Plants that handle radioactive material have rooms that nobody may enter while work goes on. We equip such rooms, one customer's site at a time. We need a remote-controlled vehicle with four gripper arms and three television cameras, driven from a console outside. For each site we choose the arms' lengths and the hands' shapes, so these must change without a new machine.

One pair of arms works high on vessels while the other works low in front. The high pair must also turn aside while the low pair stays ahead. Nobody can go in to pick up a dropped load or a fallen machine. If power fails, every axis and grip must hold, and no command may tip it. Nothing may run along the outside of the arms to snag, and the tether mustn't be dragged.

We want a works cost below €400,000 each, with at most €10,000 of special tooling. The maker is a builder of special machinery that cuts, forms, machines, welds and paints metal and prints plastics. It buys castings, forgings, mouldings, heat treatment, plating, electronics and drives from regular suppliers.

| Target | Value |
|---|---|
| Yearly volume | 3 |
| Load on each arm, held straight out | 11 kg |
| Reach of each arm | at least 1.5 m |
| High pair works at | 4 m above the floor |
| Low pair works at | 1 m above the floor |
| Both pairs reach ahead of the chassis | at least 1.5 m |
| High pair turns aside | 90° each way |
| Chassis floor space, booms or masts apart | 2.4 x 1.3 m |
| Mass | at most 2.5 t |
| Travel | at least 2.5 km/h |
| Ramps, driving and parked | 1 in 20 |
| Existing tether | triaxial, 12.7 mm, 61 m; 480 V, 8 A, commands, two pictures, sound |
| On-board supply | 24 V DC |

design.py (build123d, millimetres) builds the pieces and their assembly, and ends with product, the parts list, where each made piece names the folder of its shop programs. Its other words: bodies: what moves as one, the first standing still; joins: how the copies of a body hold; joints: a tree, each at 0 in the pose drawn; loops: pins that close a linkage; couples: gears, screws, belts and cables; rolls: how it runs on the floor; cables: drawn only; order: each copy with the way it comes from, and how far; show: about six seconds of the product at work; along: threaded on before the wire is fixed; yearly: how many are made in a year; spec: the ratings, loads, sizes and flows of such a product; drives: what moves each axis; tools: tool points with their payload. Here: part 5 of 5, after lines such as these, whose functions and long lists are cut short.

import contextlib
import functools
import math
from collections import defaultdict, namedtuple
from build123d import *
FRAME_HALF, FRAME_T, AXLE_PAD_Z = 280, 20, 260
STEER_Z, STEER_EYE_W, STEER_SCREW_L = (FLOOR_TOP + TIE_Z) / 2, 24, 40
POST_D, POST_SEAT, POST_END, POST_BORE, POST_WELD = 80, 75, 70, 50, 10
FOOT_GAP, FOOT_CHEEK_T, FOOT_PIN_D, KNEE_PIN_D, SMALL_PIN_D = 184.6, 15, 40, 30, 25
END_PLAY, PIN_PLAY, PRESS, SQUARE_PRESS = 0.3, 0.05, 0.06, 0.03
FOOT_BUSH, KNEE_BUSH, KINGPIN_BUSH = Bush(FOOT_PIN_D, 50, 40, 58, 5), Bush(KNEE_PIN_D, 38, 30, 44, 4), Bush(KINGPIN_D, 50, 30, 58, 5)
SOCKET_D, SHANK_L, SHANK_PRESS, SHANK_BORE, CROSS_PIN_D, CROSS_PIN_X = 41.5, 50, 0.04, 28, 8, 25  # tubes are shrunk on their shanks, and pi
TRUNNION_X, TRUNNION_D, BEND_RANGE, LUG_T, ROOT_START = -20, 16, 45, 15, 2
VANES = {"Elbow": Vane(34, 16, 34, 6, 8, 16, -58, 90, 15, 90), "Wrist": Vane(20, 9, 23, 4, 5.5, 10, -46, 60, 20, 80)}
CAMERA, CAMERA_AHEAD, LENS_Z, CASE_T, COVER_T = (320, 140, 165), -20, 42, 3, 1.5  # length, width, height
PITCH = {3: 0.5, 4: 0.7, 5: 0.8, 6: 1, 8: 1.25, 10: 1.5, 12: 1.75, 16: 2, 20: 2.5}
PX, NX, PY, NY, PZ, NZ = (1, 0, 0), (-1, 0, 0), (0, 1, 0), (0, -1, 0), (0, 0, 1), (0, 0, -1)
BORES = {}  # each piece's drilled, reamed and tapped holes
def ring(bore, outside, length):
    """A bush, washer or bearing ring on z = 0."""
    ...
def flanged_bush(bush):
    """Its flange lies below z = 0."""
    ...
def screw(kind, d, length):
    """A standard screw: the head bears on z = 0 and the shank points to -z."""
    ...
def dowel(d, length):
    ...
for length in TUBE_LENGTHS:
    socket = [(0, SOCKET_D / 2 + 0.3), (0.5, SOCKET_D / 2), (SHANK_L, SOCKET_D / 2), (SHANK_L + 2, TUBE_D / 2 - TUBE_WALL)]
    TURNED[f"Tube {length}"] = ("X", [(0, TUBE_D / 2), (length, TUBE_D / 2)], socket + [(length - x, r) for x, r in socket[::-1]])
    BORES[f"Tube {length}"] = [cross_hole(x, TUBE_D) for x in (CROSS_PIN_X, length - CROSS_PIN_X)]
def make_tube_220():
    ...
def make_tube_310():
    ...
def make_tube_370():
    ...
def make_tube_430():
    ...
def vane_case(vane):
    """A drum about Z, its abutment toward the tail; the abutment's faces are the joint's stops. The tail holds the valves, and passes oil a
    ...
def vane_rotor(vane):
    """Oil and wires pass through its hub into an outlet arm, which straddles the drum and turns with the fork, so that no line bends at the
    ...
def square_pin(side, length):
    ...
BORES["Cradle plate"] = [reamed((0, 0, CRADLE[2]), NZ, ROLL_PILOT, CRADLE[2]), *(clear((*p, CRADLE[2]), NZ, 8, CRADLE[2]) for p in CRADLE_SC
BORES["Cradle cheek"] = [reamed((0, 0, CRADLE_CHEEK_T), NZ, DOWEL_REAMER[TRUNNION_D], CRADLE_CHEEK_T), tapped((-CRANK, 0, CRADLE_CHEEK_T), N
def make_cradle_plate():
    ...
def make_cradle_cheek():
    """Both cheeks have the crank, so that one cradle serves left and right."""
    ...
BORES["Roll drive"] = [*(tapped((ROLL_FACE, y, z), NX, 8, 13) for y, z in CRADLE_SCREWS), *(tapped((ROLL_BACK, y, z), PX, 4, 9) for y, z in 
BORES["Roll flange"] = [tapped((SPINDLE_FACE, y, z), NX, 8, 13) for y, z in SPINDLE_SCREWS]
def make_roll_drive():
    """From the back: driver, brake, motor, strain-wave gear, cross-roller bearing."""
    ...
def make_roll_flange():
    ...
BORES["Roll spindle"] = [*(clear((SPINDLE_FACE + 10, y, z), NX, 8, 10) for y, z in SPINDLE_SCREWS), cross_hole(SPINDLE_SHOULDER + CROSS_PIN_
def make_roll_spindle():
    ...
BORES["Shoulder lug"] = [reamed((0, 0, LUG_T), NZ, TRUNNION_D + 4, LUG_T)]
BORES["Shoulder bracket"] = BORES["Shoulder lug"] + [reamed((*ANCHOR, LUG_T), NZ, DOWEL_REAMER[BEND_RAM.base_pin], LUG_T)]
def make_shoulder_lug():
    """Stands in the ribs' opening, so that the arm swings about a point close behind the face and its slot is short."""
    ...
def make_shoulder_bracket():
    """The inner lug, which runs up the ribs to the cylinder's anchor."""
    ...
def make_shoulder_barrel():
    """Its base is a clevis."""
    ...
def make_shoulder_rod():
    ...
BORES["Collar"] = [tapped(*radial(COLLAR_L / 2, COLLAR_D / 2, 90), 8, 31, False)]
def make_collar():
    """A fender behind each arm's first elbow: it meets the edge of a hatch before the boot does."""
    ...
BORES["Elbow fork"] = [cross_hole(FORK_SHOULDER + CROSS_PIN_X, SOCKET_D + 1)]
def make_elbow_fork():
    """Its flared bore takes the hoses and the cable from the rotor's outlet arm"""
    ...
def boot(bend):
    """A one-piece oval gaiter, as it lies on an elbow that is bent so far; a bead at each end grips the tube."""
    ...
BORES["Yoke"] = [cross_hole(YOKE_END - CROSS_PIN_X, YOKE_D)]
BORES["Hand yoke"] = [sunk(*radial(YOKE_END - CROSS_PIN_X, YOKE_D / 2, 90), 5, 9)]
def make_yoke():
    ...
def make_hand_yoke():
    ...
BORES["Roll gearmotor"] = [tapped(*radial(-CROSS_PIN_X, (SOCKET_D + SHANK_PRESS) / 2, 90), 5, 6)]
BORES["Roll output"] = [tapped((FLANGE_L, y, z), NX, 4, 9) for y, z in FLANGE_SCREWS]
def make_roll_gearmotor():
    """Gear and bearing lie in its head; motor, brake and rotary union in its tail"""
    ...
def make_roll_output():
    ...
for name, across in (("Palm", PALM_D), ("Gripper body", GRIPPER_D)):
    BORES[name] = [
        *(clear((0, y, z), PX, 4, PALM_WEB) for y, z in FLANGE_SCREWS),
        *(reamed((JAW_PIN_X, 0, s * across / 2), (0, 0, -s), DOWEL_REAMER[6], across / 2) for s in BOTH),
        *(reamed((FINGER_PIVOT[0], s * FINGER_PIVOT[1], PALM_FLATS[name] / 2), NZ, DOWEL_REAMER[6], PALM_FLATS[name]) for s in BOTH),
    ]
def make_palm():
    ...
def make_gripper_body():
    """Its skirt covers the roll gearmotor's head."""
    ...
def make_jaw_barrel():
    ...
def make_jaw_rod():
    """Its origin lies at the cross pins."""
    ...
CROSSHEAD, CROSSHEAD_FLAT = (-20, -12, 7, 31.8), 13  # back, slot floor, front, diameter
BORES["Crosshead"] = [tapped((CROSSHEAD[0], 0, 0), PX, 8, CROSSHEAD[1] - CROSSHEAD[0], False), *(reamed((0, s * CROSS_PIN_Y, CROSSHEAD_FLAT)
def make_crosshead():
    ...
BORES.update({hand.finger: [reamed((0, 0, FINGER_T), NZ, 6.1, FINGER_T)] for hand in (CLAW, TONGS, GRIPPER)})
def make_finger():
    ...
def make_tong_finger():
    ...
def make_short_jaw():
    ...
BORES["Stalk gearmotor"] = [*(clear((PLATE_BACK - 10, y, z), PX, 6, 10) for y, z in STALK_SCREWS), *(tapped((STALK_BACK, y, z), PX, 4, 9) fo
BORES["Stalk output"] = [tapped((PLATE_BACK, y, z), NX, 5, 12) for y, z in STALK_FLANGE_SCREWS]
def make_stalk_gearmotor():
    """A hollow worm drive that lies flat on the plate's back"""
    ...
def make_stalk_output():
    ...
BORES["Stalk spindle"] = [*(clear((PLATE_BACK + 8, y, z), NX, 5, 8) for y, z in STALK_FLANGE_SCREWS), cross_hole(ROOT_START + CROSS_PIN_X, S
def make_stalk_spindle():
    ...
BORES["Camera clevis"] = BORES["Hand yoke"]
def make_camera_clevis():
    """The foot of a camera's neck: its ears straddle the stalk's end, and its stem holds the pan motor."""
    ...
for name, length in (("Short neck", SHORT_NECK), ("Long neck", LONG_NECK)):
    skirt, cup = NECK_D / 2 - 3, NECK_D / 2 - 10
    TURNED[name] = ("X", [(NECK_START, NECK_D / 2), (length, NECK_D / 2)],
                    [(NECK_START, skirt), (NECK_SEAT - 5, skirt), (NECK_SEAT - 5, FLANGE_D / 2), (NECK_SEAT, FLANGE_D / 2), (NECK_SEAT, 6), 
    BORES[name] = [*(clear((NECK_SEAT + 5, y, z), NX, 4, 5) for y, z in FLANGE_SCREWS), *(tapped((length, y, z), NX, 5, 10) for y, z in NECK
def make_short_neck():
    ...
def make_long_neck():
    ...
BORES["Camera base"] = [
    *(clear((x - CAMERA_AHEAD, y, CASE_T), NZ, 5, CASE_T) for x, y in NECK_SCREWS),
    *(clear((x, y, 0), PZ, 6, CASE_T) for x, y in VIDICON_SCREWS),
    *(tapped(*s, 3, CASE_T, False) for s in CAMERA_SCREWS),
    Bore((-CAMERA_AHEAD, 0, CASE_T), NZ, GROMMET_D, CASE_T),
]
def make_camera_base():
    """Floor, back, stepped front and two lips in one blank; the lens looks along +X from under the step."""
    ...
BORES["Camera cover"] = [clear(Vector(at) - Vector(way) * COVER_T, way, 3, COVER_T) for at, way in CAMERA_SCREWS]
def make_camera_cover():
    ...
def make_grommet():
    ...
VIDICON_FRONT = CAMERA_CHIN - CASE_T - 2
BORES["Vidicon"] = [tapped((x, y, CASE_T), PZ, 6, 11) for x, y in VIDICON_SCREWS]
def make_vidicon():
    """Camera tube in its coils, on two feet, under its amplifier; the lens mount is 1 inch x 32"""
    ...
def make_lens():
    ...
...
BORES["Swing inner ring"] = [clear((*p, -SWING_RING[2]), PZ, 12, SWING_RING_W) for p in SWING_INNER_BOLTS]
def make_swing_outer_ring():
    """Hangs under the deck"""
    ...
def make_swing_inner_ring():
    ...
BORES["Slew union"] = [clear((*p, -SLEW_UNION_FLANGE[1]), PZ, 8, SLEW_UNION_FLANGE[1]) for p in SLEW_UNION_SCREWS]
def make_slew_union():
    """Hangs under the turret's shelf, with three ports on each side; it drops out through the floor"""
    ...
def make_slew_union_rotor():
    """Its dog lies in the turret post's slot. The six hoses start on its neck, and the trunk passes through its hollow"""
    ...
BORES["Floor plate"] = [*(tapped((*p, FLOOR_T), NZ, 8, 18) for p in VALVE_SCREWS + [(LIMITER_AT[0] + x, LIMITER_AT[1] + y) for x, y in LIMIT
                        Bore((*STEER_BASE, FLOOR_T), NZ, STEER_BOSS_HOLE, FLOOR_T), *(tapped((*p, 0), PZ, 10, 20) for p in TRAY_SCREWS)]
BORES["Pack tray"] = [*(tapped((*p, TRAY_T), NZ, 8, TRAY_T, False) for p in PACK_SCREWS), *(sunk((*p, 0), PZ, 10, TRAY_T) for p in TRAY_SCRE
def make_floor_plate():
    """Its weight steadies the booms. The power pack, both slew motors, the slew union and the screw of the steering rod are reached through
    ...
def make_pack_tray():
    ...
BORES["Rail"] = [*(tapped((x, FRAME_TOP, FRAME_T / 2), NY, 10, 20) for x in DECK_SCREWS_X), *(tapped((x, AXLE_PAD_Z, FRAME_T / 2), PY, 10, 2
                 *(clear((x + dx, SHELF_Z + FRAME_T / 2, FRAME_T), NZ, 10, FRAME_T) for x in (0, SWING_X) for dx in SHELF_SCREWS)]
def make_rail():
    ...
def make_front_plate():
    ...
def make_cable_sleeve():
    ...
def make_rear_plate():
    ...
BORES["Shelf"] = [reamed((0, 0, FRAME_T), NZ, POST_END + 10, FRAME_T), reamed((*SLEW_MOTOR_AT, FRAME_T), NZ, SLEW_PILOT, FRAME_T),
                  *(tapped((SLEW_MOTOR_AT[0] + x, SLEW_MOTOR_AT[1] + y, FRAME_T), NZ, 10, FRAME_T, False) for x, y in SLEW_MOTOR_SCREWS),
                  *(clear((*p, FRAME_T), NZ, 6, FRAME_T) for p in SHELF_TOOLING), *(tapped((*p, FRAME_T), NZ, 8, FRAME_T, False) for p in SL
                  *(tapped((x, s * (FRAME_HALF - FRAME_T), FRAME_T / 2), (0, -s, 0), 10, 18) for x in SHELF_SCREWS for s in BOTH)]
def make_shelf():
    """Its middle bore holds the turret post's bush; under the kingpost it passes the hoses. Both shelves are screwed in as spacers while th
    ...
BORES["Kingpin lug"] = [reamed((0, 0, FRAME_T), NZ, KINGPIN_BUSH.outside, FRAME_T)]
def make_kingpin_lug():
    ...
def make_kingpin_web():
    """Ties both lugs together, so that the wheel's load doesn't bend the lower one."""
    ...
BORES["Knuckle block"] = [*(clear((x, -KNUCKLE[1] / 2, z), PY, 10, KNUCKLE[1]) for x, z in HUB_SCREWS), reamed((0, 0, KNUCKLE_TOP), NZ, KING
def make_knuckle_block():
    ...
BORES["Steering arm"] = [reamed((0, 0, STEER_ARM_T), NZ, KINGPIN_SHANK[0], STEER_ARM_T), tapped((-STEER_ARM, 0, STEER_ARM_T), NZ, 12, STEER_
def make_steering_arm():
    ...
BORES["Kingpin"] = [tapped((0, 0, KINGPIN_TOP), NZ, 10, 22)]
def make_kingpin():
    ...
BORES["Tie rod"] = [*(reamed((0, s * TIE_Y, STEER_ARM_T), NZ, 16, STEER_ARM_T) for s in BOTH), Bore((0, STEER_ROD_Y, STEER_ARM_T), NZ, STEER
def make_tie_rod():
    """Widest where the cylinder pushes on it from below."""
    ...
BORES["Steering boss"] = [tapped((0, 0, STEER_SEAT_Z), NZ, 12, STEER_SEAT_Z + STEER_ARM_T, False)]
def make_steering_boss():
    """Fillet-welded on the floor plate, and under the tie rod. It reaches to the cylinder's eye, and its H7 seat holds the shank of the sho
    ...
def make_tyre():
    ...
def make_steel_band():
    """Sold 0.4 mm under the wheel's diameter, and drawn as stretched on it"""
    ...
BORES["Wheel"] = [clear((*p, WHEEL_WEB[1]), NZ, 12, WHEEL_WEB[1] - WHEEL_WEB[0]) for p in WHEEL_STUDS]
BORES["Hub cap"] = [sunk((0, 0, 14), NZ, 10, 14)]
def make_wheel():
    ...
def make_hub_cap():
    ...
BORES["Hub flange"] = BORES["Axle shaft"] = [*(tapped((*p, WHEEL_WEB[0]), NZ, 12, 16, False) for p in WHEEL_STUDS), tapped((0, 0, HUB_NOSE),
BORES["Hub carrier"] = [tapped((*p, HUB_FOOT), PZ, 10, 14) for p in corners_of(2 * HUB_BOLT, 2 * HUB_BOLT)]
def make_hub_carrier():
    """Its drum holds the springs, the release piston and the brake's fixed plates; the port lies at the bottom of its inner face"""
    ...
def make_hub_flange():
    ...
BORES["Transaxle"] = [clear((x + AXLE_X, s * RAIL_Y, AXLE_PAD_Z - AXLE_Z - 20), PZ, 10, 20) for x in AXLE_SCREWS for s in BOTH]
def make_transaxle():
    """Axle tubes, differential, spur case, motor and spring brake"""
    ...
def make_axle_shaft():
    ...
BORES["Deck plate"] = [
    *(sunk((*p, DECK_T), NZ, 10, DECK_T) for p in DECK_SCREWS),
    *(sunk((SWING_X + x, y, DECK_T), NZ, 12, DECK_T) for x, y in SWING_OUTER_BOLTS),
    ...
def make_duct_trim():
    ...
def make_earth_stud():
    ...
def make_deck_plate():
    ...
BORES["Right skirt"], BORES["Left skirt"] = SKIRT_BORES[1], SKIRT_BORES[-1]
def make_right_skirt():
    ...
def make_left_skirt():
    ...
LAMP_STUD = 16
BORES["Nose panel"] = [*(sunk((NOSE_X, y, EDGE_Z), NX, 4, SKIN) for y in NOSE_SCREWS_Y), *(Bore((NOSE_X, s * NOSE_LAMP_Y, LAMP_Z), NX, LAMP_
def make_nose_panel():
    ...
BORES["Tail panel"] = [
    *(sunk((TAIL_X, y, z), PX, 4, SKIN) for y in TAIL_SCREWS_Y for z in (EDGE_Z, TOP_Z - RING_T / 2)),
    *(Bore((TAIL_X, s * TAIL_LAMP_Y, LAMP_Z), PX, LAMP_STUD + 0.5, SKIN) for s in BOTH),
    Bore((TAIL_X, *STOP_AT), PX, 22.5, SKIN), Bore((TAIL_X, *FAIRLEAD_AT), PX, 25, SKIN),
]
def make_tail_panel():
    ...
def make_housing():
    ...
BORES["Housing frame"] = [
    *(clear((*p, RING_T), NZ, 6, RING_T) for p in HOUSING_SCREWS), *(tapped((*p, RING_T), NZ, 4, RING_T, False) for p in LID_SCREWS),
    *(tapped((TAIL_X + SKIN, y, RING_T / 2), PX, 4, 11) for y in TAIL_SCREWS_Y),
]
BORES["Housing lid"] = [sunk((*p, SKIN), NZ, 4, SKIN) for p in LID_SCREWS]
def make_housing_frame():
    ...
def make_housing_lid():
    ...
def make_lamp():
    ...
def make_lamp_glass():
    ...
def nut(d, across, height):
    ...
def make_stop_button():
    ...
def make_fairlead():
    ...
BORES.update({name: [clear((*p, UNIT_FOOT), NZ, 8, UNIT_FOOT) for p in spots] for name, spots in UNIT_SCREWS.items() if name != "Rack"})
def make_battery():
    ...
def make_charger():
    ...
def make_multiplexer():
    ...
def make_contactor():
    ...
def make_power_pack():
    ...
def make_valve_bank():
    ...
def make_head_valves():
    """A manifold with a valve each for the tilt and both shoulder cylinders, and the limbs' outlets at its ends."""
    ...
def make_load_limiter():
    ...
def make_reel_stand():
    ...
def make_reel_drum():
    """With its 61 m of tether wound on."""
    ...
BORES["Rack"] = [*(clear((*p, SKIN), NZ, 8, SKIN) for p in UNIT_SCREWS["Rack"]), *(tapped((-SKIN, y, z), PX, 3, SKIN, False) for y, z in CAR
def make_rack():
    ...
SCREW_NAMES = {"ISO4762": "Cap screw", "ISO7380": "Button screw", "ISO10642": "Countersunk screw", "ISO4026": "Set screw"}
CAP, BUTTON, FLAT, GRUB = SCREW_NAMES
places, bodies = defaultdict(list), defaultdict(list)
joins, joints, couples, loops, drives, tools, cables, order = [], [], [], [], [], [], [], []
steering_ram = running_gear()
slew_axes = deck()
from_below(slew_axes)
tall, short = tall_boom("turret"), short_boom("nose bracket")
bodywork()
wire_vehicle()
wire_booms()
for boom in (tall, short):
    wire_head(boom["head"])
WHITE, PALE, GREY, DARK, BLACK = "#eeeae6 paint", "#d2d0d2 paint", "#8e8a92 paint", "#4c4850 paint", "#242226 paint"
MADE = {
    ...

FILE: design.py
    "Tall top strip": ("structural steel S355", WHITE),
    "Tall heel strip": ("structural steel S355", WHITE),
    "Tall belly strip": ("structural steel S355", WHITE),
    "Tall knee boss": ("structural steel S355", WHITE),
    "Horn": ("structural steel S355", WHITE),
    "Head boss": ("structural steel S355", WHITE),
    "Lug pin": ("alloy steel 42CrMo4", "blackened steel"),
    "Tall knee pin": ("alloy steel 42CrMo4", "blackened steel"),
    "Tall anchor pin": ("alloy steel 42CrMo4", WHITE),
    "Horn pin": ("alloy steel 42CrMo4", "steel"),
    "Upper ribs": ("aluminium 6061-T6", PALE),
    "Neck web": ("aluminium 6061-T6", PALE),
    "Neck cheek": ("aluminium 6061-T6", PALE),
    "Shoulder lug": ("aluminium 6061-T6", PALE),
    "Shoulder bracket": ("aluminium 6061-T6", PALE),
    "Head pin": ("alloy steel 42CrMo4", "blackened steel"),
    "Junction board": ("FR4", "green plastic"),
    "Junction cover": ("PA12", "black plastic"),
    "Stalk spindle": ("aluminium 7075-T6", "aluminium"),
    "Upper face": ("aluminium 5052-H32", GREY),
    "Elbow fork": ("aluminium 7075-T6", "aluminium"),
    "Long neck": ("aluminium 6061-T6", DARK),
    "Camera base": ("aluminium 5052-H32", DARK),
    "Camera cover": ("aluminium 5052-H32", DARK),
    "Roll spindle": ("aluminium 7075-T6", "aluminium"),
    "Yoke": ("aluminium 7075-T6", "aluminium"),
    "Palm": ("aluminium 7075-T6", DARK),
    "Crosshead": ("alloy steel 42CrMo4", "blackened steel"),
    "Finger": ("alloy steel 42CrMo4", "blackened steel"),
    "Turret lug": ("structural steel S355", WHITE),
    "Slew stop": ("structural steel S355", WHITE),
    "Hose guard": ("aluminium 5052-H32", GREY),
    "Rod pin": ("alloy steel 42CrMo4", "blackened steel"),
    "Tube 220": ("alloy steel 42CrMo4", "chrome"),
    "Tube 310": ("alloy steel 42CrMo4", "chrome"),
    "Tube 370": ("alloy steel 42CrMo4", "chrome"),
    "Tube 430": ("alloy steel 42CrMo4", "chrome"),
    "Camera clevis": ("aluminium 7075-T6", DARK),
    "Cradle plate": ("structural steel S355", GREY),
    "Cradle cheek": ("structural steel S355", GREY),
    "Collar": ("aluminium 6061-T6", BLACK),
    "Hand yoke": ("aluminium 7075-T6", "aluminium"),
    "Gripper body": ("aluminium 7075-T6", DARK),
    "Tong finger": ("alloy steel 42CrMo4", "blackened steel"),
    "Short jaw": ("alloy steel 42CrMo4", "blackened steel"),
    "Short box": ("structural steel S355", WHITE),
    "Foot cheek": ("structural steel S355", WHITE),
    "Short cheek": ("structural steel S355", WHITE),
    "Lift lug": ("structural steel S355", WHITE),
    "Short bar": ("structural steel S355", WHITE),
    "Short taper": ("structural steel S355", WHITE),
    "Short top strip": ("structural steel S355", WHITE),
    "Short belly strip": ("structural steel S355", WHITE),
    "Short knee boss": ("structural steel S355", WHITE),
    "Short knee pin": ("alloy steel 42CrMo4", "blackened steel"),
    "Short anchor pin": ("alloy steel 42CrMo4", WHITE),
    "Lower ribs": ("aluminium 6061-T6", PALE),
    "Lower face": ("aluminium 5052-H32", GREY),
    "Short neck": ("aluminium 6061-T6", DARK),
    "Right skirt": ("mild steel S235", WHITE),
    "Left skirt": ("mild steel S235", WHITE),
    "Nose panel": ("mild steel S235", WHITE),
    "Housing": ("mild steel S235", WHITE),
    "Housing frame": ("mild steel S235", WHITE),
    "Rack": ("aluminium 5052-H32", "aluminium"),
    "Relay card": ("FR4", "green plastic"),
    "Tail panel": ("mild steel S235", WHITE),
    "Housing lid": ("mild steel S235", WHITE),
    "Steering boss": ("structural steel S355", BLACK),
}


def thread(is_male, d, start, end, axis=PZ, at=(0, 0, 0), pitch=None):
    ends = [[round(v, 3) for v in Vector(at) + Vector(axis) * t] for t in (start, end)]
    return {"male": is_male, "d": d, "pitch": pitch or PITCH[d], "from": ends[0], "to": ends[1]}


male, female = functools.partial(thread, True), functools.partial(thread, False)
BOOTS = [name for name in places if name.startswith("Boot")]  # all one gaiter; the number is the bend that it is drawn with
BOUGHT = {  # sold as, finish, grams, threads other than tapped holes
    "Cable sleeve": ("rubber sleeve grommet 24 x 18 for a 20 mm wall", "black rubber", None),
    "Kingpin bush": ("bronze bush ISO 4379 40 x 50 x 30, flanged", "bronze", None),
    "Hub carrier": ("wheel hub unit with taper roller bearings, 5 x M12 on 140, and spring-applied multi-disc brake 450 N m, released by 3 MPa", "steel", 6800),
    "Hub flange": ("wheel hub unit with taper roller bearings, 5 x M12 on 140, and spring-applied multi-disc brake 450 N m, released by 3 MPa", "steel", 5400),
    "Steering barrel": ("hydraulic cylinder 40/20 x 165, 16 MPa", WHITE, 1800),
    "Steering rod": ("hydraulic cylinder 40/20 x 165, 16 MPa", "chrome", 900),
    "Shoulder screw 16x16": ("shoulder screw ISO 7379 16 x 16, M12", "blackened steel", None, male(12, -16 - SHOULDER_THREAD, -16)),
    "Shoulder screw 16x40": ("shoulder screw ISO 7379 16 x 40, M12", "blackened steel", None, male(12, -STEER_SCREW_L - SHOULDER_THREAD, -STEER_SCREW_L)),
    "Transaxle": ("transaxle with DC motor 24 V 2.5 kW 1700 rpm, 40:1, differential, spring brake and controller", "dark grey paint", 88000),
    "Axle shaft": ("transaxle with DC motor 24 V 2.5 kW 1700 rpm, 40:1, differential, spring brake and controller", "steel", 7500),
    "Steel band": ("solid rubber press-on tyre 400 x 120 on a steel band", "blackened steel", 2850),
    "Tyre": ("solid rubber press-on tyre 400 x 120 on a steel band", "black rubber", 12200),
    "Valve bank": ("manifold with five 4/3 and two 2/2 solenoid valves 24 V 1.2 A, shut when off, and a 3/2 brake valve, open to the tank when off, with reducing valves, throttles and port reliefs", "grey paint", 34000),
    "Post bush 70": ("bronze bush ISO 4379 70 x 80 x 20", "bronze", None),
    "Swing outer ring": ("four-point ball slewing ring 170 x 310 x 46, 20 kN m static, with lip seals", "blackened steel", 8600),
    "Swing inner ring": ("four-point ball slewing ring 170 x 310 x 46, 20 kN m static, with lip seals", "blackened steel", 6800),
    "Slew union": ("hydraulic rotary union, six passages of 6 mm, 25 MPa, 18 mm through bore, flange mounting", "steel", 6300),
    "Slew union rotor": ("hydraulic rotary union, six passages of 6 mm, 25 MPa, 18 mm through bore, flange mounting", "steel", 2000),
    "Shoulder union": ("hydraulic rotary union, two passages of 2 mm, 25 MPa, 5.5 mm through bore, long stem", "aluminium", 260),
    "Shoulder union rotor": ("hydraulic rotary union, two passages of 2 mm, 25 MPa, 5.5 mm through bore, long stem", "steel", 350),
    "Stalk union": ("hydraulic rotary union, two passages of 2 mm, 25 MPa, 5.5 mm through bore, short stem", "aluminium", 250),
    "Stalk union rotor": ("hydraulic rotary union, two passages of 2 mm, 25 MPa, 5.5 mm through bore, short stem", "steel", 160),
    "Slew outer ring": ("four-point ball slewing ring 406 x 552 x 45, with lip seals", "blackened steel", 14000),
    "Slew inner ring": ("four-point ball slewing ring 406 x 552 x 45, with lip seals", "blackened steel", 15500),
    "Slew key": ("parallel key DIN 6885 A 20 x 12 x 36", "steel", None),
    "Post ring": ("retaining ring DIN 471 75 x 2.5", "blackened steel", None),
    "Duct trim": ("rubber edge trim for a 15 mm plate", "black rubber", None),
    "Turret trim": ("rubber edge trim for a 5 mm plate", "black rubber", None),
    "Earth stud": ("earthing stud M8 with toothed collar and nut", "brass", None, male(8, -12, 0)),
    "Slew gearmotor": ("DC motor 24 V 250 W 1500 rpm with worm gear 510:1, 300 N m, with brake, resolver and driver", "grey paint", 11000),
    "Slew shaft": ("DC motor 24 V 250 W 1500 rpm with worm gear 510:1, 300 N m, with brake, resolver and driver", "steel", 900),
    "Power pack": ("hydraulic power pack 24 V 2 kW, 13 l/min at 6 MPa, 4 l/min at 21 MPa, relief 23 MPa, with pressure switch, tank and filter", "grey paint", 42000),
    "Lift barrels": ("pair of hydraulic cylinders 63/36 x 650 on one trunnion, 16 MPa, with load-holding valves and stroke potentiometer", WHITE, 17500),
    "Lift rods": ("pair of hydraulic cylinders 63/36 x 650 on one trunnion, 16 MPa, with load-holding valves and stroke potentiometer", "chrome", 14500),
    "Foot bush": ("bronze bush ISO 4379 40 x 50 x 40, flanged", "bronze", None),
    "Knee bush": ("bronze bush ISO 4379 30 x 38 x 30, flanged", "bronze", None),
    "Head bush": ("bronze bush ISO 4379 25 x 32 x 25", "bronze", None),
    "Tall knee barrel": ("hydraulic cylinder 80/36 x 305, 16 MPa, with load-holding valve and stroke potentiometer", WHITE, 8000),
    "Tall knee rod": ("hydraulic cylinder 80/36 x 305, 16 MPa, with load-holding valve and stroke potentiometer", "chrome", 4500),
    "Tilt barrel": ("hydraulic cylinder 70/28 x 160, 16 MPa, with load-holding valve", WHITE, 3300),
    "Tilt rod": ("hydraulic cylinder 70/28 x 160, 16 MPa, with load-holding valve", "chrome", 1800),
    "Spacer": ("spacer M3 x 5", "brass", None),
    "Stalk gearmotor": ("DC motor 24 V 40 W 6000 rpm with hollow worm gear 3600:1, 100 N m, with resolver and driver", "black paint", 1300),
    "Stalk output": ("DC motor 24 V 40 W 6000 rpm with hollow worm gear 3600:1, 100 N m, with resolver and driver", "steel", 500),
    "Roll gearmotor": ("hollow-shaft servo actuator 24 V 40 W, strain-wave gear size 14, 100:1, 10 N m, 20 N m peak, with brake, resolver, driver and rotary union", "aluminium", 520),
    "Roll output": ("hollow-shaft servo actuator 24 V 40 W, strain-wave gear size 14, 100:1, 10 N m, 20 N m peak, with brake, resolver, driver and rotary union", "steel", 100),
    "Grommet": ("rubber grommet 10 x 5 for a 3 mm panel", "black rubber", None),
    "Vidicon": ("vidicon television camera chassis 24 V 20 W, with focus motor and microphone", "grey paint", 2600, female(25.4, VIDICON_FRONT - 8, VIDICON_FRONT, PX, (0, 0, LENS_Z), 0.794)),
    "Lens": ("television lens 100 mm, 1 inch x 32 mount, with hood", "black paint", 450, male(25.4, -6, 0, PX, pitch=0.794)),
    "Lens glass": ("television lens 100 mm, 1 inch x 32 mount, with hood", "clear", 30),
    "Jaw rod": ("short-stroke hydraulic cylinder 25/8 x 12, 23 MPa", "chrome", 45, male(8, CROSSHEAD[0], CROSSHEAD[1] - 0.5, PX)),
    "Dowel 5x24": ("dowel pin ISO 8734 5 m6 x 24, hardened and ground", "steel", None),
    "Dowel 6x40": ("dowel pin ISO 8734 6 m6 x 40, hardened and ground", "steel", None),
    "Load limiter": ("load moment limiter 24 V 10 W, as on mobile cranes, with pressure transducers and cut-out relays", "grey paint", 1500),
    "Head valves": ("manifold with three 4/3 seat valves 24 V 0.8 A, their command receiver, a reducing valve, and outlets with hose-burst valves", "grey paint", 4200),
    "Trunnion bush": ("bronze bush ISO 4379 16 x 20 x 15", "bronze", None),
    "Shoulder barrel": ("hydraulic cylinder 25/12 x 122, 23 MPa, clevis base, with load-holding valve", "grey paint", 850),
    "Shoulder rod": ("hydraulic cylinder 25/12 x 122, 23 MPa, clevis base, with load-holding valve", "chrome", 330),
    "Roll drive": ("hollow-shaft servo actuator 24 V 150 W, strain-wave gear size 32, 160:1, 280 N m, with cross-roller bearing, brake, resolver and driver", "grey paint", 5400),
    "Roll flange": ("hollow-shaft servo actuator 24 V 150 W, strain-wave gear size 32, 160:1, 280 N m, with cross-roller bearing, brake, resolver and driver", "steel", 1100),
    "Elbow actuator": ("single-vane rotary actuator 23 MPa, 15.3 cm3/rad, 184 degrees, shank mounting, with seat valves 24 V, lock valves, and swivels for two oil passages and the wires through its shaft", "aluminium", 1345),
    "Elbow rotor": ("single-vane rotary actuator 23 MPa, 15.3 cm3/rad, 184 degrees, shank mounting, with seat valves 24 V, lock valves, and swivels for two oil passages and the wires through its shaft", "steel", 370),
    "Wrist actuator": ("single-vane rotary actuator 23 MPa, 3.7 cm3/rad, 164 degrees, shank mounting, with seat valves 24 V, lock valves, and swivels for two oil passages and the wires through its shaft", "aluminium", 545),
    "Wrist rotor": ("single-vane rotary actuator 23 MPa, 3.7 cm3/rad, 164 degrees, shank mounting, with seat valves 24 V, lock valves, and swivels for two oil passages and the wires through its shaft", "steel", 90),
    "Jaw barrel": ("short-stroke hydraulic cylinder 25/8 x 12, 23 MPa", "steel", 225),
    "Square pin 16x72": ("square key steel 16 x 16 x 72, oversize, tempered and ground", "steel", None),
    "Square pin 10x54": ("square key steel 10 x 10 x 54, oversize, tempered and ground", "steel", None),
    "Square pin 10x72": ("square key steel 10 x 10 x 72, oversize, tempered and ground", "steel", None),
    "Dowel 6x60": ("dowel pin ISO 8734 6 m6 x 60, hardened and ground", "steel", None),
    "Dowel 8x45": ("dowel pin ISO 8734 8 m6 x 45, hardened and ground", "steel", None),
    "Dowel 8x55": ("dowel pin ISO 8734 8 m6 x 55, hardened and ground", "steel", None),
    "Dowel 12x30": ("dowel pin ISO 8734 12 m6 x 30, hardened and ground", "steel", None),
    "Dowel 16x26": ("dowel pin ISO 8734 16 m6 x 26, hardened and ground", "steel", None),
    **{name: ("oval joint gaiter, 45 x 96 x 196, oil-proof, with beaded ends", "black rubber", 120) for name in BOOTS},
    "Short lift barrel": ("hydraulic cylinder 80/36 x 260, 16 MPa, with load-holding valve and stroke potentiometer", WHITE, 7600),
    "Short lift rod": ("hydraulic cylinder 80/36 x 260, 16 MPa, with load-holding valve and stroke potentiometer", "chrome", 3400),
    "Short knee barrel": ("hydraulic cylinder 70/32 x 235, 16 MPa, with load-holding valve and stroke potentiometer", WHITE, 4500),
    "Short knee rod": ("hydraulic cylinder 70/32 x 235, 16 MPa, with load-holding valve and stroke potentiometer", "chrome", 4900),
    "Lamp": ("sealed-beam lamp 24 V 35 W with hollow M16 stud", WHITE, 350, male(16, -22, 0, pitch=1.5)),
    "Lamp glass": ("sealed-beam lamp 24 V 35 W with hollow M16 stud", "white plastic", 150),
    "Lamp nut": ("lock nut M16 x 1.5", "steel", None, female(16, 0, 8, pitch=1.5)),
    "Contactor": ("two-pole main contactor 24 V 250 A, with main fuse and 16 A control fuse ahead of its contacts", "black plastic", 900),
    "Multiplexer": ("command and video multiplexer 24 V 60 W, 100 channels, 30 sets a second, with fused outlets", "aluminium", 6000),
    "Charger": ("transformer and charger 480 V to 24 V 120 A, with fuses on both sides, filter and earth-fault relay", "grey paint", 42000),
    "Battery": ("lead-acid traction battery 24 V 240 Ah in its tray", "black plastic", 175000),
    "Reel stand": ("motor cable reel 24 V 100 W with brake, slip rings and 61 m of 12.7 mm triaxial tether", "grey paint", 14000),
    "Reel drum": ("motor cable reel 24 V 100 W with brake, slip rings and 61 m of 12.7 mm triaxial tether", "black rubber", 21000),
    "Stop button": ("emergency stop button, 22 mm, latching, two normally closed contacts", "red plastic", 60, male(22, -18, 0, pitch=1)),
    "Button nut": ("lock nut M22 x 1", "steel", None, female(22, 0, 6, pitch=1)),
    "Fairlead": ("bell-mouth cable fairlead M25 x 1.5, bend radius 60", "brass", None, male(25, -16, 0, pitch=1.5)),
    "Fairlead nut": ("lock nut M25 x 1.5", "brass", None, female(25, 0, 6, pitch=1.5)),
}


BOUGHT_WORDS = {"Post ring": {"material": "spring steel", "flexible": True}, **{name: {"material": "rubber NBR"} for name in BOOTS}}

def described(name):
    threads = [female(b.d, 0, b.depth, b.along, b.at) for b in BORES.get(name, ()) if b.kind == "tapped"]
    if name in MADE:
        entry = {"folder": name.lower().replace(" ", "_"), "material": MADE[name][0], "finish": MADE[name][1]}
    elif name in BOUGHT:
        sold, finish, grams, *more = BOUGHT[name]
        entry, threads = {"bought": sold, "finish": finish, **({"grams": grams} if grams else {}), **BOUGHT_WORDS.get(name, {})}, threads + more
    else:
        kind, _, size = name.rpartition(" ")
        entry = {"bought": next(f"{standard} {size}" for standard, called in SCREW_NAMES.items() if called == kind)}
    return {**entry, **({"threads": threads} if threads else {})}


def each(*words_and_value):
    """A move of every axis that has these words in its name, the last of them at its end."""
    *words, value = words_and_value
    found = [j for j in joints if j["name"].endswith(words[-1]) and words[0] in j["name"]]
    return {j["name"]: round(0.9 * j["range"][value == "open"], 1) if isinstance(value, str) else value for j in found}


AT_REST = {d["joint"]: 0 for d in drives if not d["joint"].endswith(("wheel", "reel"))}  # a brake holds each axis until it is moved


def copies(name, piece):
    return [at * piece for at in places[name]]


if __name__ == "__main__":
    assembly = Compound(children=[
        *copies("Floor plate", make_floor_plate()),  # Floor plate
        *copies("Rail", make_rail()),  # Rail
        *copies("Front plate", make_front_plate()),  # Front plate
        *copies("Rear plate", make_rear_plate()),  # Rear plate
        *copies("Kingpin lug", make_kingpin_lug()),  # Kingpin lug
        *copies("Kingpin web", make_kingpin_web()),  # Kingpin web
        *copies("Cable sleeve", make_cable_sleeve()),  # Cable sleeve
        *copies("Kingpin bush", flanged_bush(KINGPIN_BUSH)),  # Kingpin bush
        *copies("Knuckle block", make_knuckle_block()),  # Knuckle block
        *copies("Steering arm", make_steering_arm()),  # Steering arm
        *copies("Kingpin", make_kingpin()),  # Kingpin
        *copies("Hub carrier", make_hub_carrier()),  # Hub carrier
        *copies("Hub flange", make_hub_flange()),  # Hub flange
        *copies("Cap screw M10x80", screw(CAP, 10, 80)),  # Cap screw M10x80
        *copies("Large cap", make_large_cap()),  # Large cap
        *copies("Countersunk screw M10x25", screw(FLAT, 10, 25)),  # Countersunk screw M10x25
        *copies("Steering barrel", make_steering_barrel()),  # Steering barrel
        *copies("Steering rod", make_steering_rod()),  # Steering rod
        *copies("Steering boss", make_steering_boss()),  # Steering boss
        *copies("Tie rod", make_tie_rod()),  # Tie rod
        *copies("Shoulder screw 16x16", shoulder_screw(16)),  # Shoulder screw 16x16
        *copies("Shoulder screw 16x40", shoulder_screw(STEER_SCREW_L)),  # Shoulder screw 16x40
        *copies("Transaxle", make_transaxle()),  # Transaxle
        *copies("Axle shaft", make_axle_shaft()),  # Axle shaft
        *copies("Cap screw M10x40", screw(CAP, 10, 40)),  # Cap screw M10x40
        *copies("Wheel", make_wheel()),  # Wheel
        *copies("Steel band", make_steel_band()),  # Steel band
        *copies("Tyre", make_tyre()),  # Tyre
        *copies("Cap screw M12x30", screw(CAP, 12, 30)),  # Cap screw M12x30
        *copies("Hub cap", make_hub_cap()),  # Hub cap
        *copies("Countersunk screw M10x30", screw(FLAT, 10, 30)),  # Countersunk screw M10x30
        *copies("Valve bank", make_valve_bank()),  # Valve bank
        *copies("Cap screw M8x20", screw(CAP, 8, 20)),  # Cap screw M8x20
        *copies("Shelf", make_shelf()),  # Shelf
        *copies("Post bush 70", ring(POST_END, POST_END + 10 + PRESS, FRAME_T)),  # Post bush 70
        *copies("Cap screw M10x35", screw(CAP, 10, 35)),  # Cap screw M10x35
        *copies("Deck plate", make_deck_plate()),  # Deck plate
        *copies("Swing outer ring", make_swing_outer_ring()),  # Swing outer ring
        *copies("Swing inner ring", make_swing_inner_ring()),  # Swing inner ring
        *copies("Countersunk screw M12x35", screw(FLAT, 12, 35)),  # Countersunk screw M12x35
        *copies("Cap screw M12x60", screw(CAP, 12, 60)),  # Cap screw M12x60
        *copies("Slew union", make_slew_union()),  # Slew union
        *copies("Slew union rotor", make_slew_union_rotor()),  # Slew union rotor
        *copies("Cap screw M8x30", screw(CAP, 8, 30)),  # Cap screw M8x30
        *copies("Slew outer ring", make_slew_outer_ring()),  # Slew outer ring
        *copies("Slew inner ring", make_slew_inner_ring()),  # Slew inner ring
        *copies("Cap screw M12x40", screw(CAP, 12, 40)),  # Cap screw M12x40
        *copies("Turret base", make_turret_base()),  # Turret base
        *copies("Slew stop", make_slew_stop()),  # Slew stop
        *copies("Hose guard", make_hose_guard()),  # Hose guard
        *copies("Turret post", make_turret_post()),  # Turret post
        *copies("Turret cheek", make_turret_cheek()),  # Turret cheek
        *copies("Nose base", make_nose_base()),  # Nose base
        *copies("Kingpost", make_kingpost()),  # Kingpost
        *copies("Nose back", make_nose_back()),  # Nose back
        *copies("Nose cheek", make_nose_cheek()),  # Nose cheek
        *copies("Slew key", make_slew_key()),  # Slew key
        *copies("Slew gear", make_slew_gear()),  # Slew gear
        *copies("Post ring", make_post_ring()),  # Post ring
        *copies("Duct trim", make_duct_trim()),  # Duct trim
        *copies("Earth stud", make_earth_stud()),  # Earth stud
        *copies("Slew gearmotor", make_slew_gearmotor()),  # Slew gearmotor
        *copies("Slew shaft", make_slew_shaft()),  # Slew shaft
        *copies("Slew pinion", make_slew_pinion()),  # Slew pinion
        *copies("Cap screw M10x120", screw(CAP, 10, 120)),  # Cap screw M10x120
        *copies("Pack tray", make_pack_tray()),  # Pack tray
        *copies("Power pack", make_power_pack()),  # Power pack
        *copies("Countersunk screw M10x35", screw(FLAT, 10, 35)),  # Countersunk screw M10x35
        *copies("Lift barrels", make_lift_barrels()),  # Lift barrels
        *copies("Lift rods", make_lift_rods()),  # Lift rods
        *copies("Lift pin", make_lift_pin()),  # Lift pin
        *copies("Small cap", make_small_cap()),  # Small cap
        *copies("Tall side", make_tall_side()),  # Tall side
        *copies("Tall back web", make_tall_back_web()),  # Tall back web
        *copies("Tall front web", make_tall_front_web()),  # Tall front web
        *copies("Foot boss", make_foot_boss()),  # Foot boss
        *copies("Tall cheek", make_tall_cheek()),  # Tall cheek
        *copies("Foot bush", flanged_bush(FOOT_BUSH)),  # Foot bush
        *copies("Foot pin", make_foot_pin()),  # Foot pin
        *copies("Trunnion pin", make_trunnion_pin()),  # Trunnion pin
        *copies("Countersunk screw M6x12", screw(FLAT, 6, 12)),  # Countersunk screw M6x12
        *copies("Turret drum", make_turret_drum()),  # Turret drum
        *copies("Turret top", make_turret_top()),  # Turret top
        *copies("Turret trim", make_turret_trim()),  # Turret trim
        *copies("Countersunk screw M4x12", screw(FLAT, 4, 12)),  # Countersunk screw M4x12
        *copies("Tall bar", make_tall_bar()),  # Tall bar
        *copies("Tall taper", make_tall_taper()),  # Tall taper
        *copies("Tall top strip", make_tall_top_strip()),  # Tall top strip
        *copies("Tall heel strip", make_tall_heel_strip()),  # Tall heel strip
        *copies("Tall belly strip", make_tall_belly_strip()),  # Tall belly strip
        *copies("Tall knee boss", make_tall_knee_boss()),  # Tall knee boss
        *copies("Horn", make_horn()),  # Horn
        *copies("Head boss", make_head_boss()),  # Head boss
        *copies("Knee bush", flanged_bush(KNEE_BUSH)),  # Knee bush
        *copies("Head bush", ring(SMALL_PIN_D, 32 + PRESS, 25)),  # Head bush
        *copies("Tall knee barrel", make_tall_knee_barrel()),  # Tall knee barrel
        *copies("Tall knee rod", make_tall_knee_rod()),  # Tall knee rod
        *copies("Lug pin", make_lug_pin()),  # Lug pin
        *copies("Tall knee pin", make_tall_knee_pin()),  # Tall knee pin
        *copies("Tall anchor pin", make_tall_anchor_pin()),  # Tall anchor pin
        *copies("Tilt barrel", make_tilt_barrel()),  # Tilt barrel
        *copies("Tilt rod", make_tilt_rod()),  # Tilt rod
        *copies("Horn pin", make_horn_pin()),  # Horn pin
        *copies("Upper ribs", make_upper_ribs()),  # Upper ribs
        *copies("Neck web", make_neck_web()),  # Neck web
        *copies("Neck cheek", make_neck_cheek()),  # Neck cheek
        *copies("Shoulder lug", make_shoulder_lug()),  # Shoulder lug
        *copies("Shoulder bracket", make_shoulder_bracket()),  # Shoulder bracket
        *copies("Head pin", make_head_pin()),  # Head pin
        *copies("Spacer", make_spacer()),  # Spacer
        *copies("Junction board", make_junction_board()),  # Junction board
        *copies("Cap screw M3x12", screw(CAP, 3, 12)),  # Cap screw M3x12
        *copies("Junction cover", make_junction_cover()),  # Junction cover
        *copies("Button screw M4x12", screw(BUTTON, 4, 12)),  # Button screw M4x12
        *copies("Stalk gearmotor", make_stalk_gearmotor()),  # Stalk gearmotor
        *copies("Stalk output", make_stalk_output()),  # Stalk output
        *copies("Cap screw M6x20", screw(CAP, 6, 20)),  # Cap screw M6x20
        *copies("Stalk spindle", make_stalk_spindle()),  # Stalk spindle
        *copies("Cap screw M5x16", screw(CAP, 5, 16)),  # Cap screw M5x16
        *copies("Upper face", make_upper_face()),  # Upper face
        *copies("Countersunk screw M3x10", screw(FLAT, 3, 10)),  # Countersunk screw M3x10
        *copies("Button screw M6x12", screw(BUTTON, 6, 12)),  # Button screw M6x12
        *copies("Elbow fork", make_elbow_fork()),  # Elbow fork
        *copies("Roll gearmotor", make_roll_gearmotor()),  # Roll gearmotor
        *copies("Roll output", make_roll_output()),  # Roll output
        *copies("Long neck", make_long_neck()),  # Long neck
        *copies("Cap screw M4x12", screw(CAP, 4, 12)),  # Cap screw M4x12
        *copies("Camera base", make_camera_base()),  # Camera base
        *copies("Grommet", make_grommet()),  # Grommet
        *copies("Button screw M5x10", screw(BUTTON, 5, 10)),  # Button screw M5x10
        *copies("Vidicon", make_vidicon()),  # Vidicon
        *copies("Lens", make_lens()),  # Lens
        *copies("Lens glass", make_lens_glass()),  # Lens glass
        *copies("Camera cover", make_camera_cover()),  # Camera cover
        *copies("Button screw M3x5", screw(BUTTON, 3, 5)),  # Button screw M3x5
        *copies("Roll spindle", make_roll_spindle()),  # Roll spindle
        *copies("Set screw M8x25", screw(GRUB, 8, 25)),  # Set screw M8x25
        *copies("Yoke", make_yoke()),  # Yoke
        *copies("Palm", make_palm()),  # Palm
        *copies("Jaw rod", make_jaw_rod()),  # Jaw rod
        *copies("Crosshead", make_crosshead()),  # Crosshead
        *copies("Dowel 5x24", dowel(5, 24)),  # Dowel 5x24
        *copies("Countersunk screw M5x12", screw(FLAT, 5, 12)),  # Countersunk screw M5x12
        *copies("Finger", make_finger()),  # Finger
        *copies("Dowel 6x40", dowel(6, 40)),  # Dowel 6x40
        *copies("Turret lug", make_turret_lug()),  # Turret lug
        *copies("Rod pin", make_rod_pin()),  # Rod pin
        *copies("Tube 220", make_tube_220()),  # Tube 220
        *copies("Tube 310", make_tube_310()),  # Tube 310
        *copies("Tube 370", make_tube_370()),  # Tube 370
        *copies("Tube 430", make_tube_430()),  # Tube 430
        *copies("Camera clevis", make_camera_clevis()),  # Camera clevis
        *copies("Cradle plate", make_cradle_plate()),  # Cradle plate
        *copies("Cradle cheek", make_cradle_cheek()),  # Cradle cheek
        *copies("Collar", make_collar()),  # Collar
        *copies("Hand yoke", make_hand_yoke()),  # Hand yoke
        *copies("Gripper body", make_gripper_body()),  # Gripper body
        *copies("Tong finger", make_tong_finger()),  # Tong finger
        *copies("Short jaw", make_short_jaw()),  # Short jaw
        *copies("Load limiter", make_load_limiter()),  # Load limiter
        *copies("Head valves", make_head_valves()),  # Head valves
        *copies("Shoulder barrel", make_shoulder_barrel()),  # Shoulder barrel
        *copies("Shoulder rod", make_shoulder_rod()),  # Shoulder rod
        *copies("Roll drive", make_roll_drive()),  # Roll drive
        *copies("Roll flange", make_roll_flange()),  # Roll flange
        *copies("Shoulder union", union_case("Shoulder union")),  # Shoulder union
        *copies("Shoulder union rotor", union_rotor("Shoulder union")),  # Shoulder union rotor
        *copies("Stalk union", union_case("Stalk union")),  # Stalk union
        *copies("Stalk union rotor", union_rotor("Stalk union")),  # Stalk union rotor
        *copies("Jaw barrel", make_jaw_barrel()),  # Jaw barrel
        *copies("Trunnion bush", ring(TRUNNION_D + 0.06, TRUNNION_D + 4 + SHANK_PRESS, LUG_T)),  # Trunnion bush
        *copies("Elbow actuator", vane_case(VANES["Elbow"])),  # Elbow actuator

        *copies("Elbow rotor", vane_rotor(VANES["Elbow"])),  # Elbow rotor
        *copies("Wrist actuator", vane_case(VANES["Wrist"])),  # Wrist actuator
        *copies("Wrist rotor", vane_rotor(VANES["Wrist"])),  # Wrist rotor
        *copies("Square pin 16x72", square_pin(16, 72)),  # Square pin 16x72
        *copies("Square pin 10x54", square_pin(10, 54)),  # Square pin 10x54
        *copies("Square pin 10x72", square_pin(10, 72)),  # Square pin 10x72
        *copies("Dowel 6x60", dowel(6, 60)),  # Dowel 6x60
        *copies("Dowel 8x45", dowel(8, 45)),  # Dowel 8x45
        *copies("Dowel 8x55", dowel(8, 55)),  # Dowel 8x55
        *copies("Dowel 12x30", dowel(12, 30)),  # Dowel 12x30
        *copies("Dowel 16x26", dowel(16, 26)),  # Dowel 16x26
        *copies("Boot 10", boot(10)),  # Boot 10
        *copies("Boot 20", boot(20)),  # Boot 20
        *copies("Boot 25", boot(25)),  # Boot 25
        *copies("Boot 30", boot(30)),  # Boot 30
        *copies("Boot 50", boot(50)),  # Boot 50
        *copies("Short box", make_short_box()),  # Short box
        *copies("Foot cheek", make_foot_cheek()),  # Foot cheek
        *copies("Short cheek", make_short_cheek()),  # Short cheek
        *copies("Lift lug", make_lift_lug()),  # Lift lug
        *copies("Short lift barrel", make_short_lift_barrel()),  # Short lift barrel
        *copies("Short lift rod", make_short_lift_rod()),  # Short lift rod
        *copies("Short bar", make_short_bar()),  # Short bar
        *copies("Short taper", make_short_taper()),  # Short taper
        *copies("Short top strip", make_short_top_strip()),  # Short top strip
        *copies("Short belly strip", make_short_belly_strip()),  # Short belly strip
        *copies("Short knee boss", make_short_knee_boss()),  # Short knee boss
        *copies("Short knee barrel", make_short_knee_barrel()),  # Short knee barrel
        *copies("Short knee rod", make_short_knee_rod()),  # Short knee rod
        *copies("Short knee pin", make_short_knee_pin()),  # Short knee pin
        *copies("Short anchor pin", make_short_anchor_pin()),  # Short anchor pin
        *copies("Lower ribs", make_lower_ribs()),  # Lower ribs
        *copies("Lower face", make_lower_face()),  # Lower face
        *copies("Short neck", make_short_neck()),  # Short neck
        *copies("Right skirt", make_right_skirt()),  # Right skirt
        *copies("Left skirt", make_left_skirt()),  # Left skirt
        *copies("Nose panel", make_nose_panel()),  # Nose panel
        *copies("Lamp", make_lamp()),  # Lamp
        *copies("Lamp glass", make_lamp_glass()),  # Lamp glass
        *copies("Lamp nut", nut(LAMP_STUD, 24, 8)),  # Lamp nut
        *copies("Housing", make_housing()),  # Housing
        *copies("Housing frame", make_housing_frame()),  # Housing frame
        *copies("Rack", make_rack()),  # Rack
        *copies("Relay card", make_relay_card()),  # Relay card
        *copies("Cap screw M3x10", screw(CAP, 3, 10)),  # Cap screw M3x10
        *copies("Cap screw M8x16", screw(CAP, 8, 16)),  # Cap screw M8x16
        *copies("Contactor", make_contactor()),  # Contactor
        *copies("Multiplexer", make_multiplexer()),  # Multiplexer
        *copies("Charger", make_charger()),  # Charger
        *copies("Battery", make_battery()),  # Battery
        *copies("Reel stand", make_reel_stand()),  # Reel stand
        *copies("Reel drum", make_reel_drum()),  # Reel drum
        *copies("Tail panel", make_tail_panel()),  # Tail panel
        *copies("Stop button", make_stop_button()),  # Stop button
        *copies("Button nut", nut(22, 30, 6)),  # Button nut
        *copies("Fairlead", make_fairlead()),  # Fairlead
        *copies("Fairlead nut", nut(25, 32, 6)),  # Fairlead nut
        *copies("Housing lid", make_housing_lid()),  # Housing lid
    ])

product = {
    "name": "Twin-boom Mobot remote handler",
    "yearly": 3,
    "pieces": {name: described(name) for name in places},
    "bodies": dict(bodies),
    "joins": joins,
    "joints": joints,
    "loops": loops,
    "couples": couples,
    "drives": drives,
    "tools": tools,
    "rolls": {"along": [0, -1, 0], "wheels": [[name, next(c for c in members if c.startswith("Tyre"))] for name, members in bodies.items() if name.endswith("wheel")]},
    # Supply: 480 V 60 Hz, 8 A on the tether's inner braid, by the reel's slip rings to the charger; commands, video and sound on its core, to the multiplexer.
    #   Its outer braid is the earthed return; it is bonded to the deck's stud, and so is the charger's case.
    # 24 V from the battery (charger 120 A) on 50 mm2 to the contactor. Ahead of its contacts, a 16 A fuse feeds the multiplexer's logic and relay card 3 on 2 x 1.5 mm2.
    # Behind its 250 A fuse and its contacts, on 2 x 25 mm2 each: transaxle with controller and spring brake, 130 A; pump motor, 110 A; the multiplexer's fused outlets, 100 A.
    #   While the vehicle travels, the console runs only the pump, for the steering and the front brakes, and the reel.
    # From those outlets, each with the command pair: slew and swing motors (drivers, brakes and resolvers built in), 20 A peak on 2 x 2.5 mm2; reel motor, 8 A; relay cards 1
    #   and 2, 10 A on 2 x 1.5 mm2; two trunks, 35 A on 2 x 6 mm2, with two video cores to the junction boards and leads to the potentiometers of lift and knee cylinders.
    # Relay cards 1 and 2: the valve bank's 13 solenoids, 1.2 A each, which stop the cylinders, shut off the heads' oil and close the front brakes when they drop. Card 3: four lamps, 1.5 A each, and the contactor's coil.
    # Junction boards: a 16 A outlet behind a 15 A fuse for each arm and stalk, and one behind a 5 A fuse for the head's valves, 2.4 A. A PTFE cable of 2 x 1 mm2 with the command pair runs from joint to joint:
    #   to the root's roll drive (10 A, stalks 3 A), to each vane actuator's seat valves (0.4 A), and to the wrist's roll or the pan motor (3 A). Each motor has its own driver, brake
    # and resolver. The cameras and their microphones are fed through the pan motors' hollow shafts,
    #   and the board passes them on to one of the trunk's video cores.
    # The coil's two leads run from card 3 to the stop button, each through one of its contacts, and from there to the contactor: stop, earth fault or lost synchronism drops all drives; brakes close, and lock valves hold vanes and jaws.
    # Oil: 21 MPa from the pack to the valve bank, and back to the tank. A pair of hoses to each lift, knee and steering cylinder, behind a reducing valve; pressure and return to each
    #   head's valves, and from there a pair to the tilt and each shoulder cylinder. Pressure and return run on along each limb, in 2 mm bore hoses (0.25 l/min for an elbow), through
    #   every vane actuator's tail and shaft. The valves in the last one also work the jaws, through the wrist's rotary union; the grip is set by how long they are opened.
    #   The tall boom's six lines pass the slew in a rotary union, and each limb's two pass its root's roll in another; only the cables twist, in the unions' hollows.
    #   The short boom's hoses turn with the kingpost, and its swing bends them sideways between the valve bank and the shelf.
    # Brakes: springs close one in the transaxle and one in each front hub. The brake valve opens the front pair with oil from the steering's reducing valve while a travel or steering command lasts;
    #   when it drops, they drain to the tank through a throttle.
    # Tipping: the load limiter on the floor plate reads the pressure in both lift cylinders, the booms' potentiometers and the slew and swing resolvers. When the tipping moment reaches
    #   two thirds of the restoring moment, its relays open the circuits of the solenoids and slew motors that would add to it, whatever the console commands.
    #   From the same readings it knows the rear axle's load. Under 400 kg, a further relay opens the enable line of the transaxle's controller and the brake valve's circuit: no travel until the booms are drawn in.
    #   With the turret past 120 degrees either way, it stops the tall boom's lowering at 55 degrees, and with that boom under 55 degrees it stops the slew at 120: the lift cylinders would meet the housing's lid.
    #   Nobody is in its room while it works: booms and shoulders have no guards.
    # A cable of several cores is one line. Plugs, lugs, clips, the hoses' fittings and the loose turn of the cable in each limb's first tube are left out
    "cables": cables,
    "order": order,
    "show": [
        {"move": {**AT_REST, "roll": 500, "reel": 155, "slew": 25, "swing": -15, "tall lift": -12, "tall knee": 12, "upper tilt": -8, **each("jaws", "open"), **each("camera pan", -15)}, "seconds": 1.6},
        {"move": {"short lift": -14, "short knee": -8, "lower tilt": 12, **each("shoulder bend", -18), "lower left elbow 1": -20, "lower left elbow 2": 15, "lower left elbow 3": -25,
                  "lower right elbow 1": 10, "lower right elbow 2": -30, "upper right elbow 1": 18, "upper right elbow 2": -25, "upper left elbow 1": -20, "upper left elbow 2": 15,
                  **each("wrist swing 2", 30), **each("camera tilt", -15), "upper stalk elbow 1": 10, "upper stalk elbow 2": -10}, "seconds": 1.6},
        {"move": {**each("jaws", "shut"), **each("wrist swing 1", 25), **each("camera pan", 20)}, "seconds": 0.8},
        {"move": {"short lift": 4, "short knee": 6, "lower tilt": -6, "tall lift": 4, "tall knee": 0, "upper tilt": 0, "slew": -15, "swing": 12, "steering": 25, **each("wrist roll", 120),
                  **each("shoulder bend", -6), **each("shoulder roll", -25), **each("stalk roll", 12), **each("lower", "stalk elbow 1", 10)}, "seconds": 2},
    ],
    "spec": {"grams": 2_000_000, "volts": 24},
}
